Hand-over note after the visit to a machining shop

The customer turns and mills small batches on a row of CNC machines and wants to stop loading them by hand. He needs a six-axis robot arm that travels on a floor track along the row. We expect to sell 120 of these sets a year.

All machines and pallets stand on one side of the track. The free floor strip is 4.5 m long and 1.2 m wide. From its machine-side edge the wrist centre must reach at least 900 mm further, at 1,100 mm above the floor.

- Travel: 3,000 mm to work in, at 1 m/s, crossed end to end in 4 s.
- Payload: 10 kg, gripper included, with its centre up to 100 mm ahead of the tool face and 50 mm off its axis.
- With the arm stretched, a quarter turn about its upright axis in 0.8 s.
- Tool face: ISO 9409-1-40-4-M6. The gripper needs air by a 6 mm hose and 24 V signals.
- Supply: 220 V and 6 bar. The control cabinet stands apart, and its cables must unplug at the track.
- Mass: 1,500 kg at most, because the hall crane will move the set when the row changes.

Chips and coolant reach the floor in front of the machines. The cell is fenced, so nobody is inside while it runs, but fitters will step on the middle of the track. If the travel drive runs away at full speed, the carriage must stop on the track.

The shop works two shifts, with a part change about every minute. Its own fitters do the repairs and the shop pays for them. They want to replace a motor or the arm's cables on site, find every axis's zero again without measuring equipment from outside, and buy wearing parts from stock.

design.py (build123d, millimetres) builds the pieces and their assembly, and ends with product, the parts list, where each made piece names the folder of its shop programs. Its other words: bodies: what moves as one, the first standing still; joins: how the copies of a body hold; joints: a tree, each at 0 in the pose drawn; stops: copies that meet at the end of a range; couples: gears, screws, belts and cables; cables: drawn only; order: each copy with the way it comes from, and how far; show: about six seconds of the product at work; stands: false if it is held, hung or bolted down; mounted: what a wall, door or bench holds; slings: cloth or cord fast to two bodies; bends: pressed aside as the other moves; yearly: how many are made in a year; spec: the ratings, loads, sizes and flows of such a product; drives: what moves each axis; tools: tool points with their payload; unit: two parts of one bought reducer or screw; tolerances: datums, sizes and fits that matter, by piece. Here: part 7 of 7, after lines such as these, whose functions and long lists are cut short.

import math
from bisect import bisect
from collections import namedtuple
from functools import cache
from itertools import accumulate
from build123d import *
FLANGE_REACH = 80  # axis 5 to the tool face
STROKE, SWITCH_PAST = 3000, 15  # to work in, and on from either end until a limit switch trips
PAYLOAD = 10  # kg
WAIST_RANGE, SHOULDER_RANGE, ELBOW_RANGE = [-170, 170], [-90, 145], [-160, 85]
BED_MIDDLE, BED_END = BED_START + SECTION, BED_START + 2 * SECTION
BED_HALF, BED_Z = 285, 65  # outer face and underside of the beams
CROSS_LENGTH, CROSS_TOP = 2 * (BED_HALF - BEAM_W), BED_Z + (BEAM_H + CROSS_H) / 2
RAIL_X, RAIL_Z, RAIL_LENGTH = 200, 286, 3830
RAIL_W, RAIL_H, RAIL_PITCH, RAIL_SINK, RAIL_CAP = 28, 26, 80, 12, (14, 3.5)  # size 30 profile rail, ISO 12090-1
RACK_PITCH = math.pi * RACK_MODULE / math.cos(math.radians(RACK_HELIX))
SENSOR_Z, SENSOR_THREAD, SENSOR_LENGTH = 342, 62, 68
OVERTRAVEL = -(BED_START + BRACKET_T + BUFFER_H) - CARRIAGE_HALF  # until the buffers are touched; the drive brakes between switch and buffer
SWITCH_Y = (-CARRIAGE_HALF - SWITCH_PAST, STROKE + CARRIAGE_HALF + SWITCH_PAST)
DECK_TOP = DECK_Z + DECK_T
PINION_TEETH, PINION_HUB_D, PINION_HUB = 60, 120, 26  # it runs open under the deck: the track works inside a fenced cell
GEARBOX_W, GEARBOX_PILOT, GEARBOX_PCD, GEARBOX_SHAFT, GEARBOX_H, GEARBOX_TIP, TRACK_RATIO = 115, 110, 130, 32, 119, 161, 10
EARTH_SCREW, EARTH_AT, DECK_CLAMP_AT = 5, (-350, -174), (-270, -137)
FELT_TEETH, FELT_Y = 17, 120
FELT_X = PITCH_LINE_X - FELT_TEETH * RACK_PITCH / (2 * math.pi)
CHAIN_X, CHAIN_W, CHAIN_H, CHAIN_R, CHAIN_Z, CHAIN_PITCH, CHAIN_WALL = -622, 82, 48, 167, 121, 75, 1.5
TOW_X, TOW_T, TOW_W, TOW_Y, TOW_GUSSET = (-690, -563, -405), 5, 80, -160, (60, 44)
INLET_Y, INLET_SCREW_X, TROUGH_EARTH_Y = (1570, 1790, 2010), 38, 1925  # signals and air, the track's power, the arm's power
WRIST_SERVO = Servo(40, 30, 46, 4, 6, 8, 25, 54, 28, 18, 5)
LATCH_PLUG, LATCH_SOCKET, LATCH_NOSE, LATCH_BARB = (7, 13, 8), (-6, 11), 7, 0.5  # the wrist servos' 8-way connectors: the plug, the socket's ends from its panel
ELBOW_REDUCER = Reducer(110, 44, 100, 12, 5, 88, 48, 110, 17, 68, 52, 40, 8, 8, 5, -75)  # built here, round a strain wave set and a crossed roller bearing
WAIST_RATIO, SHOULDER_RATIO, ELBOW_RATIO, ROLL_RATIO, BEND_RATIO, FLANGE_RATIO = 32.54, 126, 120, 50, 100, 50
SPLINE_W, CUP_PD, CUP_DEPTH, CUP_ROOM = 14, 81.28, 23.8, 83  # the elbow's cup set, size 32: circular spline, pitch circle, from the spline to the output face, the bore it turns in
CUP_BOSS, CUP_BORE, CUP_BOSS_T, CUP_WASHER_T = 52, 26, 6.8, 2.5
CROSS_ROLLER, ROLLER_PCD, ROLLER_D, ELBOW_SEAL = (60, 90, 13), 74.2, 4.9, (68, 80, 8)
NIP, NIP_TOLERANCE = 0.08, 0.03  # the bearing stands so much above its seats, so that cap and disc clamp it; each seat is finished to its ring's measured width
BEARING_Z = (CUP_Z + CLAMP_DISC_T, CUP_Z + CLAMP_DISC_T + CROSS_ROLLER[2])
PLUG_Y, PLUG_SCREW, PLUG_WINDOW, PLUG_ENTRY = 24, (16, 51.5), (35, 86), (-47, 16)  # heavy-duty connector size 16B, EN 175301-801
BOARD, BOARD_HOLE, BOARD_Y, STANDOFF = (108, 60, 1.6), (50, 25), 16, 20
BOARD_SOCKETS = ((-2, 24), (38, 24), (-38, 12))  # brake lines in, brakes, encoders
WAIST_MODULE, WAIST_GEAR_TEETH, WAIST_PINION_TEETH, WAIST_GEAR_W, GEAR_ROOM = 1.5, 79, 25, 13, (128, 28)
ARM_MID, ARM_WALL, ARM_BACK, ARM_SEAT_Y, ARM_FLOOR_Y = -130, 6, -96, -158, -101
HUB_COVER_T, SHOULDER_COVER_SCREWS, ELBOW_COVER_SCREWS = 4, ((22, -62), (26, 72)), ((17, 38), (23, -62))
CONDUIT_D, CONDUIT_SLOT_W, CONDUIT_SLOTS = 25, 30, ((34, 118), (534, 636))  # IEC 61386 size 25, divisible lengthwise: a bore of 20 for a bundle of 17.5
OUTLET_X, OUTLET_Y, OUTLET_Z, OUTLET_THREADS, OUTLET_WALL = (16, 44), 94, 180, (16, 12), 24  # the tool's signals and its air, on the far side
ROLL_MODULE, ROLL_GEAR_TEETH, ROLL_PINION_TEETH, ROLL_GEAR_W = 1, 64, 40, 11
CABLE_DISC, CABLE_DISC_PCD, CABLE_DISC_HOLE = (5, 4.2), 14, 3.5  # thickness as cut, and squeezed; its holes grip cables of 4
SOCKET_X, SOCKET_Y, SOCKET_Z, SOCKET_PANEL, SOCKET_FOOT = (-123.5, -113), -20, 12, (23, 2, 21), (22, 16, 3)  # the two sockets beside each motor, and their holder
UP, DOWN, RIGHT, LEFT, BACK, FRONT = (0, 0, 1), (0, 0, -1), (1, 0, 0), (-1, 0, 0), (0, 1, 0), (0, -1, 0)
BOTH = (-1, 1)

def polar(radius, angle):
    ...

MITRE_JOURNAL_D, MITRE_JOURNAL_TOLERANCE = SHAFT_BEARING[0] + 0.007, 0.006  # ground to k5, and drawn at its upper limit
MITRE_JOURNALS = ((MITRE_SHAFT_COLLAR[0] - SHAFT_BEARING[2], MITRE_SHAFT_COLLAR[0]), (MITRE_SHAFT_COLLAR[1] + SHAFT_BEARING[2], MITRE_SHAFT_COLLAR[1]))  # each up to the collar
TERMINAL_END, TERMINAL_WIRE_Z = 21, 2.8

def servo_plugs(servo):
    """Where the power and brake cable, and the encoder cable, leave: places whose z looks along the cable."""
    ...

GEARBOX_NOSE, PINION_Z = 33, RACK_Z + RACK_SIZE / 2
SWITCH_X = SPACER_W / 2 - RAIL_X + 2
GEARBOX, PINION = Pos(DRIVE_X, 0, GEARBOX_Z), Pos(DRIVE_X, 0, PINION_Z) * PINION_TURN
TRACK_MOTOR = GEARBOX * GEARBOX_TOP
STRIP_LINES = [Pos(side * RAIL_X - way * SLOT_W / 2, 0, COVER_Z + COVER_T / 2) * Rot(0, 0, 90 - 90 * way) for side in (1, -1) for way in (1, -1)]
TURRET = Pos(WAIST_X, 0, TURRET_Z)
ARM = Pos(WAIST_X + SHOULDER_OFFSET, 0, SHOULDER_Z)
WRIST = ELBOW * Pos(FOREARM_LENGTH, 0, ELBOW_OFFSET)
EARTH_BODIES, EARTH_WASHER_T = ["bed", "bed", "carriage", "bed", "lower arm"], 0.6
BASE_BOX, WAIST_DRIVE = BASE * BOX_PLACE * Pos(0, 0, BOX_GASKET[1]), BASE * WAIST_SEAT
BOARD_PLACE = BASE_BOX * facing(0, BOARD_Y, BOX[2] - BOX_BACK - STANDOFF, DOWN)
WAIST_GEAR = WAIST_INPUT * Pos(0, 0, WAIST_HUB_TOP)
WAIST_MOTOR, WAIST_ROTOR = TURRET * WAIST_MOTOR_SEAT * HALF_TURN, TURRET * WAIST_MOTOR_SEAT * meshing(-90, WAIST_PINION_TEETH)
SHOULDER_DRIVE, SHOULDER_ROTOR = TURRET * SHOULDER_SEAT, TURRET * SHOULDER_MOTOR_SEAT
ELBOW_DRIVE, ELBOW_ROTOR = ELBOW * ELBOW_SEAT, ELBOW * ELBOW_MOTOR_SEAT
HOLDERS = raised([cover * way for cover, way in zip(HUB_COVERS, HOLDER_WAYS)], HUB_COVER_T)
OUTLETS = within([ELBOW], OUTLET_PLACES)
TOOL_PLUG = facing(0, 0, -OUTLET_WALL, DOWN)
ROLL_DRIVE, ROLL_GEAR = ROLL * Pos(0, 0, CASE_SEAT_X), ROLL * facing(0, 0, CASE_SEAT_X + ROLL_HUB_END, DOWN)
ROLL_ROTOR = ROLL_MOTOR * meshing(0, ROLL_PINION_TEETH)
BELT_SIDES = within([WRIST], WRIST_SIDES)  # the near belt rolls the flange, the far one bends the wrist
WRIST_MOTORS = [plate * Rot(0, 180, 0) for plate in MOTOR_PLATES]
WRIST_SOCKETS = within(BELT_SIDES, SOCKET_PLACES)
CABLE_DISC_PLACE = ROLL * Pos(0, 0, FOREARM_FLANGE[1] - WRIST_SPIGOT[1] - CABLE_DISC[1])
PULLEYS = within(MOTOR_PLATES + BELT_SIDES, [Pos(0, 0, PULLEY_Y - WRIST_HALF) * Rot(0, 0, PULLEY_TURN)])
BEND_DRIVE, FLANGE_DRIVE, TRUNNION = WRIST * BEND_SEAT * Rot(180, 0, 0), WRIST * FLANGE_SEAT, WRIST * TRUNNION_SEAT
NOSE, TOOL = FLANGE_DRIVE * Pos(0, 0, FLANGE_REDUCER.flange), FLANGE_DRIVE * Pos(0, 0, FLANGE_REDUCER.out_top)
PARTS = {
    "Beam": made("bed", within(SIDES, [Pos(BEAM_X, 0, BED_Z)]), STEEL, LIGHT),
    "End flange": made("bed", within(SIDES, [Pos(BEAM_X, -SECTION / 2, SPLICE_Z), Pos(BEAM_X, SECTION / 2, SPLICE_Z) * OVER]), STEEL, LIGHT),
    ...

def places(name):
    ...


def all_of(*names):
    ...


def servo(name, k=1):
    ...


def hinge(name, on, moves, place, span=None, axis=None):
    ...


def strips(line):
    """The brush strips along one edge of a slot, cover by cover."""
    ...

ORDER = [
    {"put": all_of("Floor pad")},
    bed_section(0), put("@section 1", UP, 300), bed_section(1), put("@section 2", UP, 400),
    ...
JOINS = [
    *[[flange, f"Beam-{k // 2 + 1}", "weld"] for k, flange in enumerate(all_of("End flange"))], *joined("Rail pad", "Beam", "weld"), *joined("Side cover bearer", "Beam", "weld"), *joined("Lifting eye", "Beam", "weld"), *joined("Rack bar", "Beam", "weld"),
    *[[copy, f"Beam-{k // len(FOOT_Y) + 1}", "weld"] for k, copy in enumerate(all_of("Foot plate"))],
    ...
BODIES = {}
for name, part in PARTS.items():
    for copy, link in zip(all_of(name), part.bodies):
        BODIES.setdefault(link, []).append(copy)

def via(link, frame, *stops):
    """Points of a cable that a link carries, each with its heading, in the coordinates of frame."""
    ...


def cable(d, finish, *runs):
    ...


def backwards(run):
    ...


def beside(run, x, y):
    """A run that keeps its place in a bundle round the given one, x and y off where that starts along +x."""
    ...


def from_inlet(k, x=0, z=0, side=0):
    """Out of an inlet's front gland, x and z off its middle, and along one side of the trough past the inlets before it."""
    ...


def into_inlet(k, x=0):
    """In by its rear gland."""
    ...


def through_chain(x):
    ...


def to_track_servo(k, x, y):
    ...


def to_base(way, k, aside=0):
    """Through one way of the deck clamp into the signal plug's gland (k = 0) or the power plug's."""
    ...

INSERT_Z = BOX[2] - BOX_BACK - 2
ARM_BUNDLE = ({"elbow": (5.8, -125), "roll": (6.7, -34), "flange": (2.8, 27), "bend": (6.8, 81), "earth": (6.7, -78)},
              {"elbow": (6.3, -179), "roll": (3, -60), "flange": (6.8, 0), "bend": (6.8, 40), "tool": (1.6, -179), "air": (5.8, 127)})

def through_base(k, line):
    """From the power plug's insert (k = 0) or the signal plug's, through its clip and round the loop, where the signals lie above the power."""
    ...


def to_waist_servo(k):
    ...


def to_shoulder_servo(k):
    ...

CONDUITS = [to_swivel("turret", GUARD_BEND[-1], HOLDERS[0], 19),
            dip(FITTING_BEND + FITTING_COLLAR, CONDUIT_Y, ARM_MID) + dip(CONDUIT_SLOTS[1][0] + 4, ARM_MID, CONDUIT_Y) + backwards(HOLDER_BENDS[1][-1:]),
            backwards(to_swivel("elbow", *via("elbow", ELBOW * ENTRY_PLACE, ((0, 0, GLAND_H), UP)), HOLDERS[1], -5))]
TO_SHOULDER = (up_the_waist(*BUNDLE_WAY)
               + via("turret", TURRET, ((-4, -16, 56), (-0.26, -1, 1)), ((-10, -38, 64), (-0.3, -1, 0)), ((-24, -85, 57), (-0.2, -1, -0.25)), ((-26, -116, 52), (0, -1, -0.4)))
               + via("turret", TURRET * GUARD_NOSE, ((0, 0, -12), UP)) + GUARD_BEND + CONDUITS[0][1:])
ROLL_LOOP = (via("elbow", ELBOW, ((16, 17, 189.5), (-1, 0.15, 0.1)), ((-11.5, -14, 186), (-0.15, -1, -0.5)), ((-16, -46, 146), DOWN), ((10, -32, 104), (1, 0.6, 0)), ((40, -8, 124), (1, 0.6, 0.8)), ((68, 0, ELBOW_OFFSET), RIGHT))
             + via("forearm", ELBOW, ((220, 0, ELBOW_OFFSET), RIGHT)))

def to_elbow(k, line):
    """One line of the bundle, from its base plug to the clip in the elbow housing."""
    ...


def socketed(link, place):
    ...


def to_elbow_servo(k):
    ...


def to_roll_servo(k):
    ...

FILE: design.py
def to_tool_socket():
    return to_elbow(1, "tool") + socketed("elbow", OUTLETS[0] * TOOL_PLUG)


def to_air_union():
    return to_elbow(1, "air") + via("elbow", OUTLETS[1], ((0, 0, -OUTLET_WALL - 4), UP), ((0, 0, 8 - OUTLET_WALL), UP))


def to_wrist_socket(motor, k):
    hole, side = 2 * motor + k, BELT_SIDES[motor]
    x, y = polar(CABLE_DISC_PCD / 2, 180 + 90 * hole)
    disc_ends = via("forearm", CABLE_DISC_PLACE, *[((x, y, z), UP) for z in (0, CABLE_DISC[0])])
    bay = (((-130.5, -13.5, -38), (0.3, -0.7, 0.7)), ((-134, -19, -42), (0.5, -0.6, 0.7)))[k]
    window = ((SOCKET_X[k], SOCKET_Y + LATCH_SOCKET[0] - SOCKET_Z, 0), UP)
    return (to_elbow(k, ("flange", "bend")[motor]) + beside(ROLL_LOOP, *polar(3.2, 90 * hole - 13)) + disc_ends + via("forearm", side, bay, window)
            + via("forearm", WRIST_SOCKETS[hole], ((0, 0, LATCH_SOCKET[0]), UP)))


def wrist_lead(motor, k):
    outlet = servo_plugs(WRIST_SERVO)[k].position
    bow = via("forearm", BELT_SIDES[motor], ((-118, 17, SOCKET_Z + 1), (-1, 1, -0.1))) if k else []
    return (via("forearm", places("Lead plug")[2 * motor + k], ((0, 0, LATCH_PLUG[2]), UP)) + bow
            + via("forearm", WRIST_MOTORS[motor], ((outlet.X, outlet.Y, 2 + 3 * k), UP), (tuple(outlet), UP)))


def from_insert(k, x):
    """Single cores from the power plug's insert (k = 0) or the signal plug's, between its clip and the board."""
    return via("carriage", BASE_BOX, *[(((1 - 2 * k) * PLUG_Y + x, -18, z), DOWN) for z in (INSERT_Z, 12)])


def on_board(socket):
    """The end of a loom in its plug on the board, heading in."""
    x, y = BOARD_SOCKETS[socket]
    return via("carriage", BOARD_PLACE, ((x, y - 3, 12), DOWN), ((x, y - 3, BOARD[2]), DOWN))


def brake_lines():
    return from_insert(0, 13) + via("carriage", BASE_BOX, ((17, -10, -10), (-3, 1, 0))) + on_board(0)


def board_loom(k):
    """The brakes' cores (k = 0), or the cell's, leave the motors' and encoders' cables where their jackets end, behind the insert, and plug into the board."""
    return from_insert(k, 17 * BOTH[k]) + via("carriage", BASE_BOX, (((22.5, -11.5, -3), (2.4, 1, 0)), ((-22, -5, -3), (-1.2, 1, 0)))[k]) + on_board(1 + k)


SWITCH_LEADS_Y, EARTH_LEADS_Y = INLET_Y[0] + 170, INLET_Y[-1] + 130  # where the bed's leads pass under its beam to the trough


def under_beam(y):
    return via("bed", Pos(0, y), ((-160, 0, BED_Z - 4), LEFT), ((-270, 0, BED_Z - 4), LEFT), ((-335, 0, 3), LEFT), ((CHAIN_X + 120, 0, 3), LEFT))


def switch_lead(k):
    """It climbs over the trough's lip to the signals' inlet."""
    y, way, x, across = SWITCH_Y[k], (BACK, FRONT)[k], -56 + 8 * k, SWITCH_LEADS_Y + 6 * k
    return (via("bed", Pos(), ((SWITCH_X + SENSOR_LENGTH, y, SENSOR_Z), RIGHT), ((x, y + 60 * way[1], 310), way), ((x, across - 70 * way[1], 300), way), ((x, across, 220), DOWN)) + under_beam(across)
            + via("bed", Pos(CHAIN_X, across), ((72, 0, 60), UP), ((70, -8, 145), (-0.1, -0.2, 1)), ((30, -46, 178), (-1, -1.2, -0.2))) + into_inlet(0, 3 * BOTH[k]))


def earthed(k):
    """The end of a lead in its ring terminal, heading in."""
    return via(EARTH_BODIES[k], places("Earth terminal")[k], ((TERMINAL_END, 0, TERMINAL_WIRE_Z), LEFT), ((TERMINAL_END - 7, 0, TERMINAL_WIRE_Z), LEFT))


def section_earth(k):
    """It comes up behind the trough's end."""
    x, across = 20 * k - 20, EARTH_LEADS_Y + 6 * k
    return (backwards(earthed(k)) + via("bed", Pos(), ((x, BED_MIDDLE + 40 + 190 * k, CROSS_TOP + 6), BACK), ((x, across - 60, CROSS_TOP + 6), BACK), ((x, across, 170), DOWN)) + under_beam(across)
            + via("bed", Pos(CHAIN_X, across), ((4 * BOTH[k], 0, 95), UP)) + into_inlet(2, 4 * BOTH[k]))


def trough_earth():
    return backwards(into_inlet(1)) + earthed(3)


def arm_earth():
    foot = via("lower arm", HOLDERS[0], ((0, -6.7, 42), DOWN), ((0, -2.7, 28), (0, 0.5, -1)), ((0, 0, 14), DOWN), ((0, 0, -HUB_COVER_T), DOWN))
    return through_base(0, "earth") + beside(TO_SHOULDER, *polar(*ARM_BUNDLE[0]["earth"])) + foot + via("lower arm", ARM, ((0, ARM_FLOOR_Y - 17, 19), BACK)) + earthed(4)


def deck_earth():
    return from_inlet(2, 0, 8, 1) + through_chain(35) + via("carriage", Pos(0, EARTH_AT[1]), ((-568, 0, 474), (1, 0, -0.4)), ((-470, 0, DECK_TOP + 18), (1, 0, -0.2)), ((TOW_X[2], 0, DECK_TOP + TOW_T + 3), (1, 0, -0.1))) + earthed(2)


# Supplies, all from the controller's cabinet, which is left out; its three cables plug into the inlets in the trough.
#   Motor rail: 310 V DC link from 3 x 220 V, 25 A, one servo driver an axis. On its two-channel stop button the drivers brake to rest and the brakes
#   close; only then is torque removed (stop category 1). Past 1.1 m/s the track's speed monitor removes its motor's torque at once;
#   it reads the frequency in the motor's phases, apart from driver and encoder.
#   Brake rail: 24 V, 10 A, through the safety relay. Each brake's return has its own line and relay, so that the cabinet's hold-to-run release unit frees one axis at a time.
#   Track brake 0.8 A, clamped in the cabinet; the arm's six, 2.3 A in all, each through its own 1 A fuse and 47 V two-way clamp on the board.
#   Encoder rail: 5 V, 0.15 A from each driver; at rest the 3.6 V cell on the board keeps the arm's turn counts. Its 0 V is apart from the brakes'.
#   The track's turn count is kept by the 3.6 V cell in its driver's holder, through a third pair of its encoder cable.
#   Sensor and tool rail: 24 V, 2 A. Air for the tool: 6 bar.
# The modules of the heavy-duty connectors, four places each; the earths are on their frames:
#   first inlet, and the base's signal plug    3 x 17 contacts of 10 A, and a pneumatic module: 24 encoder and 8 tool lines; at the inlet also the track's 6 and 4 of the switches
#   second inlet                               3 contacts of 40 A and 12 of 10 A: the track's phases and its brake's 2 lines
#   third inlet, and the base's power plug     2 x 3 contacts of 40 A for waist and shoulder, and a double module, 20 of 16 A, for the other 12 phases and 7 brake lines
# Driver (rated / peak), and the cables that reach motor and brake, and encoder:
#   track     11 / 30 A    4 x 2.5 + 2 x 0.75 mm2, 12 mm, and 8 mm twisted pairs: chain, behind the gearbox
#   waist     6 / 18 A     4 x 1.5 + 2 x 0.5, 8 mm, and 6 mm: chain (in the arm's 16 mm and 12 mm cables), base plugs, clips, loop, waist tube
#   shoulder  8 / 24 A     4 x 1.5 + 2 x 0.5, 8 mm, and 6 mm: the same way
#   elbow     4.5 / 13 A   4 x 0.75 + 2 x 0.25, 6 mm, and 5 mm: waist tube, guard, conduit, elbow housing, gland
#   roll      1.6 / 5 A    6 x 0.25, 4 mm, and 4 mm: conduit, elbow housing, plugs behind the rear cover
#   bend and flange, each 1.1 / 3.3 A    6 x 0.25, 4 mm, and 4 mm: conduit, roll tube, cable disc, plugs under the wrist covers
#   limit switches: two inputs of the track's driver; 3 x 0.25, 4 mm, inside the bed to the first inlet
#   tool: 24 V, 0 V, three outputs and three inputs of the controller, 8 x 0.14, 4 mm, and a 6 x 4 air hose: with the harness to the two outlets beside the valves' pad
# Earth: a 6 mm2 lead from a power inlet to a screw of its own on each bed section, the trough and the deck, and 4 mm2 from the base plug to the lower arm;
# each motor cable's fourth core earths the link that carries the motor.
POWER, SIGNAL, EARTH, AIR, CONDUIT = "black rubber", "#3c4248 plastic", "#8fb832 plastic", "#4a6fa5 plastic", "#8a8e92 plastic"
CABLES = [
    cable(12, POWER, from_inlet(1, side=-1), through_chain(-31), to_track_servo(0, -28, 104)), cable(8, SIGNAL, from_inlet(0, -7, -3), through_chain(-18), to_track_servo(1, -14, 90)),
    cable(12, SIGNAL, from_inlet(0, 5, -2), through_chain(4), to_base(0, 0, -3)), cable(16, POWER, from_inlet(2, 0, -3, 1), through_chain(21), to_base(1, 1)),
    *[cable(d, finish, route(k)) for route, sizes in ((to_waist_servo, (8, 6)), (to_shoulder_servo, (8, 6)), (to_elbow_servo, (6, 5)), (to_roll_servo, (4, 4)))
      for k, (d, finish) in enumerate(zip(sizes, (POWER, SIGNAL)))],
    *[cable(CONDUIT_D, CONDUIT, run) for run in CONDUITS],
    *[cable(4, finish, route(motor, k)) for route in (to_wrist_socket, wrist_lead) for motor in (0, 1) for k, finish in enumerate((POWER, SIGNAL))],
    cable(5, POWER, brake_lines()), cable(5, POWER, board_loom(0)), cable(3, SIGNAL, board_loom(1)), *[cable(4, SIGNAL, switch_lead(k)) for k in (0, 1)],
    *[cable(4.5, EARTH, section_earth(k)) for k in (0, 1)], cable(4.5, EARTH, deck_earth()), cable(4.5, EARTH, trough_earth()), cable(4, EARTH, arm_earth()),
    cable(6, AIR, from_inlet(0, -2, 7), through_chain(-8), to_base(2, 0, 6.5)), cable(6, AIR, to_air_union()), cable(4, SIGNAL, to_tool_socket()),
]

product = {
    "name": "Six-axis arm on a seventh-axis floor track",
    "yearly": 120,
    "pieces": {name: part.entry if "bought" in part.entry else {"folder": name.lower().replace(" ", "_"), **part.entry} for name, part in PARTS.items()},
    "bodies": BODIES,
    "joins": JOINS,

    "joints": [
        {"name": "track", "type": "slide", "on": "bed", "moves": "carriage", "at": [RAIL_X, 0, RAIL_Z + RAIL_H / 2], "axis": list(BACK), "range": [-OVERTRAVEL, STROKE + OVERTRAVEL]},
        hinge("pinion", "carriage", "pinion", PINION),
        hinge("track rotor", "carriage", "track rotor", TRACK_MOTOR),
        hinge("felt pinion", "carriage", "felt pinion", Pos(FELT_X, FELT_Y, PINION_Z)),
        hinge("waist", "carriage", "turret", TURRET, WAIST_RANGE),
        hinge("waist gear", "turret", "waist gear", WAIST_GEAR),
        hinge("waist rotor", "turret", "waist rotor", WAIST_ROTOR),
        hinge("shoulder", "turret", "lower arm", SHOULDER_DRIVE, SHOULDER_RANGE, BACK),
        hinge("shoulder rotor", "turret", "shoulder rotor", SHOULDER_ROTOR),
        hinge("elbow", "lower arm", "elbow", ELBOW_DRIVE, ELBOW_RANGE, BACK),
        hinge("elbow rotor", "elbow", "elbow rotor", ELBOW_ROTOR),
        hinge("roll", "elbow", "forearm", ROLL_DRIVE, [-190, 190]),
        hinge("roll gear", "elbow", "roll gear", ROLL_GEAR, axis=RIGHT),
        hinge("roll rotor", "elbow", "roll rotor", ROLL_ROTOR, axis=RIGHT),
        hinge("bend", "forearm", "wrist", WRIST, [-130, 130], BACK),
        hinge("bend input", "forearm", "bend input", PULLEYS[3]),
        hinge("bend rotor", "forearm", "bend rotor", PULLEYS[1]),
        hinge("flange", "wrist", "tool flange", TOOL, [-360, 360]),
        hinge("flange input", "wrist", "flange input", FLANGE_DRIVE),
        hinge("mitre shaft", "wrist", "mitre shaft", TRUNNION),
        hinge("flange rotor", "forearm", "flange rotor", PULLEYS[0]),
    ],
    # The arm's ranges are the controller's. Just past them, both ways, the waist's lug meets its pads, and the lower arm's bumpers the bosses of turret and elbow housing.
    "stops": [{"joint": "track", "at": -OVERTRAVEL, "between": ["Strike plate-1", "Buffer cap-1"]},
              {"joint": "track", "at": STROKE + OVERTRAVEL, "between": ["Strike plate-2", "Buffer cap-4"]}],
    "couples": [
        {"follows": "pinion", "drive": "track", "ratio": -360 / (PINION_TEETH * RACK_PITCH), "between": ["Pinion-1", "Rack-1"]},
        {"follows": "felt pinion", "drive": "track", "ratio": -360 / (FELT_TEETH * RACK_PITCH), "between": ["Felt pinion-1", "Rack-1"]},
        {"follows": "track rotor", "drive": "pinion", "ratio": TRACK_RATIO, "between": ["Gearbox input-1", "Gearbox output-1"], "unit": True},
        {"follows": "waist gear", "drive": "waist", "ratio": WAIST_RATIO, "between": ["Waist reducer input-1", "Waist reducer output-1"], "unit": True},
        {"follows": "waist rotor", "drive": "waist gear", "ratio": -WAIST_GEAR_TEETH / WAIST_PINION_TEETH, "between": ["Waist pinion-1", "Waist gear-1"]},
        {"follows": "shoulder rotor", "drive": "shoulder", "ratio": SHOULDER_RATIO, "between": ["Shoulder reducer input-1", "Shoulder reducer output-1"], "unit": True},
        {"follows": "elbow rotor", "drive": "elbow", "ratio": -ELBOW_RATIO, "between": ["Elbow reducer input-1", "Elbow reducer output-1"], "unit": True},
        {"follows": "roll gear", "drive": "roll", "ratio": -ROLL_RATIO, "between": ["Roll reducer input-1", "Roll reducer output-1"], "unit": True},
        {"follows": "roll rotor", "drive": "roll gear", "ratio": -ROLL_GEAR_TEETH / ROLL_PINION_TEETH, "between": ["Roll pinion-1", "Roll gear-1"]},
        {"follows": "bend input", "drive": "bend", "ratio": -BEND_RATIO, "between": ["Bend reducer input-1", "Bend reducer output-1"], "unit": True},
        {"follows": "bend rotor", "drive": "bend input", "between": ["Pulley-2", "Plain pulley-2"], "belt": "Belt-2"},
        {"follows": "flange input", "drive": "flange", "ratio": -FLANGE_RATIO, "between": ["Flange reducer input-1", "Flange reducer output-1"], "unit": True},
        {"follows": "mitre shaft", "drive": "flange input", "ratio": -1, "between": ["Mitre gear-1", "Mitre gear-2"]},
        # The mitre shaft's pulley also turns with the bend, one for one, which the controller makes up for
        {"follows": "flange rotor", "drive": "mitre shaft", "between": ["Pulley-1", "Plain pulley-1"], "belt": "Belt-1"},
    ],
    "drives": [
        {"joint": "track", "by": servo("Track")[:2], "rated": 900, "peak": 1570, "speed": 1000, "brake": True},
        {"joint": "waist", "by": servo("Waist")[:2], "rated": 320, "peak": 980, "speed": 200, "brake": True},
        {"joint": "shoulder", "by": servo("Shoulder")[:2], "rated": 410, "peak": 1000, "speed": 180, "brake": True},
        {"joint": "elbow", "by": servo("Elbow")[:2], "rated": 175, "peak": 450, "speed": 200, "brake": True},
        {"joint": "roll", "by": servo("Roll")[:2], "rated": 36, "peak": 98, "speed": 370, "brake": True},
        {"joint": "bend", "by": servo("Wrist", 2)[:2], "rated": 22, "peak": 53, "speed": 360, "brake": True},
        {"joint": "flange", "by": servo("Wrist", 1)[:2], "rated": 11, "peak": 30, "speed": 600, "brake": True, "with": "bend"},
    ],
    "tools": [{"on": "Tool flange-1", "at": list((WRIST * Pos(FLANGE_REACH, 0)).position), "payload_kg": PAYLOAD}],
    "slings": [["Cable chain-1", "bed", "carriage"]],
    "bends": [[strip, f"Block spacer-{line // 2 + 1}"] for line in range(len(STRIP_LINES)) for strip in strips(line)],
    "tolerances": {  # the two faces of each of the elbow bearing's seats, which are cut in one chucking, and the mitre shaft's journals
        "Bearing ring": {"features": [{"at": [*polar(d / 2, 180 / ELBOW_REDUCER.screws), z], "place": NIP_TOLERANCE / 2}
                                      for d, z in (((CUP_ROOM + CROSS_ROLLER[1]) / 2, BEARING_Z[0]), (ELBOW_REDUCER.pcd, BEARING_Z[1] - NIP))]},
        "Elbow hub": {"features": [{"at": [d / 2, 0, z], "place": NIP_TOLERANCE / 2}
                                   for d, z in ((CUP_BOSS, BEARING_Z[0] + NIP), ((CROSS_ROLLER[0] + ELBOW_REDUCER.out) / 2, BEARING_Z[1]))]},
        "Mitre shaft": {"features": [{"at": [MITRE_JOURNAL_D / 2, 0, sum(span) / 2], "size": [-MITRE_JOURNAL_TOLERANCE, 0]} for span in MITRE_JOURNALS]},
    },
    "cables": CABLES,
    "order": ORDER,
    "show": [
        {"move": {"track": 900, "waist": 25, "shoulder": 15}, "seconds": 1.3},
        {"move": {"shoulder": 50, "elbow": -15, "bend": 55, "flange": 90}, "seconds": 1.1},
        {"move": {"shoulder": -10, "elbow": 15, "bend": 20}, "seconds": 0.8},
        {"move": {"track": 2400, "waist": -150, "roll": 110, "bend": -60, "flange": -180}, "seconds": 1.8},
        {"move": {"shoulder": 35, "elbow": 20, "roll": 0, "bend": 35}, "seconds": 1},
        {"move": {"track": 0, "waist": 0, "shoulder": 0, "elbow": 0, "bend": 0, "flange": 0}, "seconds": 2.6},
    ],
    "stands": False,
    "mounted": all_of("Floor pad", "Trough stand"),  # by floor anchors, which are left out
    "spec": {"grams": 1284000, "volts": 220, "mates": [["Tool flange-1", "PCD 40"]]},
}
